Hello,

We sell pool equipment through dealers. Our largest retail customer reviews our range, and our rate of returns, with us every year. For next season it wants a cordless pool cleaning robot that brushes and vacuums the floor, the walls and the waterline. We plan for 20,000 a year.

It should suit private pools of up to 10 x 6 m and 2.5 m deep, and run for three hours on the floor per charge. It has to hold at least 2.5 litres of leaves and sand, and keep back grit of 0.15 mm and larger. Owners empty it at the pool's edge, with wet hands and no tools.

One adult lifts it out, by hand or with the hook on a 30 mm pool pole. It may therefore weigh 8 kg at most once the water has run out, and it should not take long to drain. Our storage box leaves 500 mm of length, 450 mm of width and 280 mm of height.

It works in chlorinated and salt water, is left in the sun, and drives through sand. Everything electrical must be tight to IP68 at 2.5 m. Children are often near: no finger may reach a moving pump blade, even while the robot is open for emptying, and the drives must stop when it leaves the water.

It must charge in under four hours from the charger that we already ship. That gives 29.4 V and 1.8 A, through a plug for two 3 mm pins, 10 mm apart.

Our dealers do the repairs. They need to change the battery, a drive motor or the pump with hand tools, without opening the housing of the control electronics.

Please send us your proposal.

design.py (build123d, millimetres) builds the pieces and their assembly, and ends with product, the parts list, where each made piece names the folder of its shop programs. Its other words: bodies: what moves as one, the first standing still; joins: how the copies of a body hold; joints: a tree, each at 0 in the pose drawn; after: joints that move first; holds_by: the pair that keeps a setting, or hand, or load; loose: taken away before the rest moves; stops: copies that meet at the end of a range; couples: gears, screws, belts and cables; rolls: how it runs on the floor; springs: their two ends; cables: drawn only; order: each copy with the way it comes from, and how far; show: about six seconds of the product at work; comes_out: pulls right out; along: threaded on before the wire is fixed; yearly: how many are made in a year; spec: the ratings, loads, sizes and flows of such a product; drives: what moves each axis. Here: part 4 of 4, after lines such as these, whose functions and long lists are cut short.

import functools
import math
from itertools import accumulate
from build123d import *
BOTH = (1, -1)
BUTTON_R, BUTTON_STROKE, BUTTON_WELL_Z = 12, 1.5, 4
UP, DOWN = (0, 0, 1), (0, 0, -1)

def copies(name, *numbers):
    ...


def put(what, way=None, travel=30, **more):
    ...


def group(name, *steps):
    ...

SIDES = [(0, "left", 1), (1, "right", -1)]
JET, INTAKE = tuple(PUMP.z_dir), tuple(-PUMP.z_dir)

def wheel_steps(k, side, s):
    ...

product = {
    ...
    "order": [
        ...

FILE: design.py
        group("top", put("Lid collar-1"), put(copies("Hood magnet", 3, 4), DOWN), put("Hood float-1", UP, 60), put("Lid-1", UP, 70), put(copies("Lid screw", 1, 2, 3, 4), DOWN, 70), put("Lid strip-1", UP)),
        put("Floor-1"),
        put("@tail", DOWN, 85), put("Tail pin-1", (-1, 0, 0), 160), put("E-clip-3", DOWN, 50),
        put("@pump", UP, 130), put(copies("Pump screw", 9, 10, 11, 12), UP, 130),
        *(put(box, path=[[0, 0, 3], [8 * s, 0, 0], [0, 0, 150]]) for box, s in zip(("@control", "@battery"), BOTH)), put(copies("Floor screw", 9, 10, 11, 12), DOWN),
        put(["Main switch-1", "Water sensor-1", "Charge port-1"], UP, 150), put(copies("Unit screw", *range(1, 7)), UP, 150),
        put(copies("Power plug", 1, 2, 3, 4), UP, 80), put(copies("Signal plug", 4, 5), UP, 80),
        put([*copies("Side float", 1, 2), "Trim float-1"], UP, 130),
        put("@shell", UP, 170), put(copies("Floor screw", *range(1, 9)), DOWN, 140),
        put("@brushes", DOWN, 90), put("Support screw-2", DOWN), put("Support screw-1", (0, -1, 0)),
        *(put(plug, path=[[0, 0, 10], [0, -90, 0], [0, 0, 150]]) for plug in copies("Signal plug", 1, 2, 3)),  # dial and motors, through the basket's well
        *(step for side in SIDES for step in wheel_steps(*side)),
        put("Outlet grille-1", JET), put("Grille screw-1", JET), put("Port cap-1", (1, 0, 0), 45),
        put(["Deflector-1", "Drain flap-1", "Drain flap-2"], DOWN), put(copies("Flap screw", *range(1, 8)), DOWN),
        put("@filter", UP, 225), put("@top", UP, 100),
    ],
    "show": [
        {"move": {"dial": -90, "button": BUTTON_STROKE}, "seconds": 0.6},
        {"move": {"button": 0, "roll": 300, "impeller": 2160}, "seconds": 2, "steady": True},
        {"move": {"roll": 0, "impeller": 3960}, "seconds": 1.6, "steady": True},
        {"move": {"hood": 200}, "seconds": 0.7},
        {"move": {"basket": 150}, "seconds": 0.7},
        {"move": {"basket": 0}, "seconds": 0.5},
        {"move": {"hood": 0}, "seconds": 0.5},
    ],
    "spec": {"size": [400, 440, 240], "grams": 7000, "volts": 25.2, "watts": 110, "ip": 68, "run_hours": 3},
}
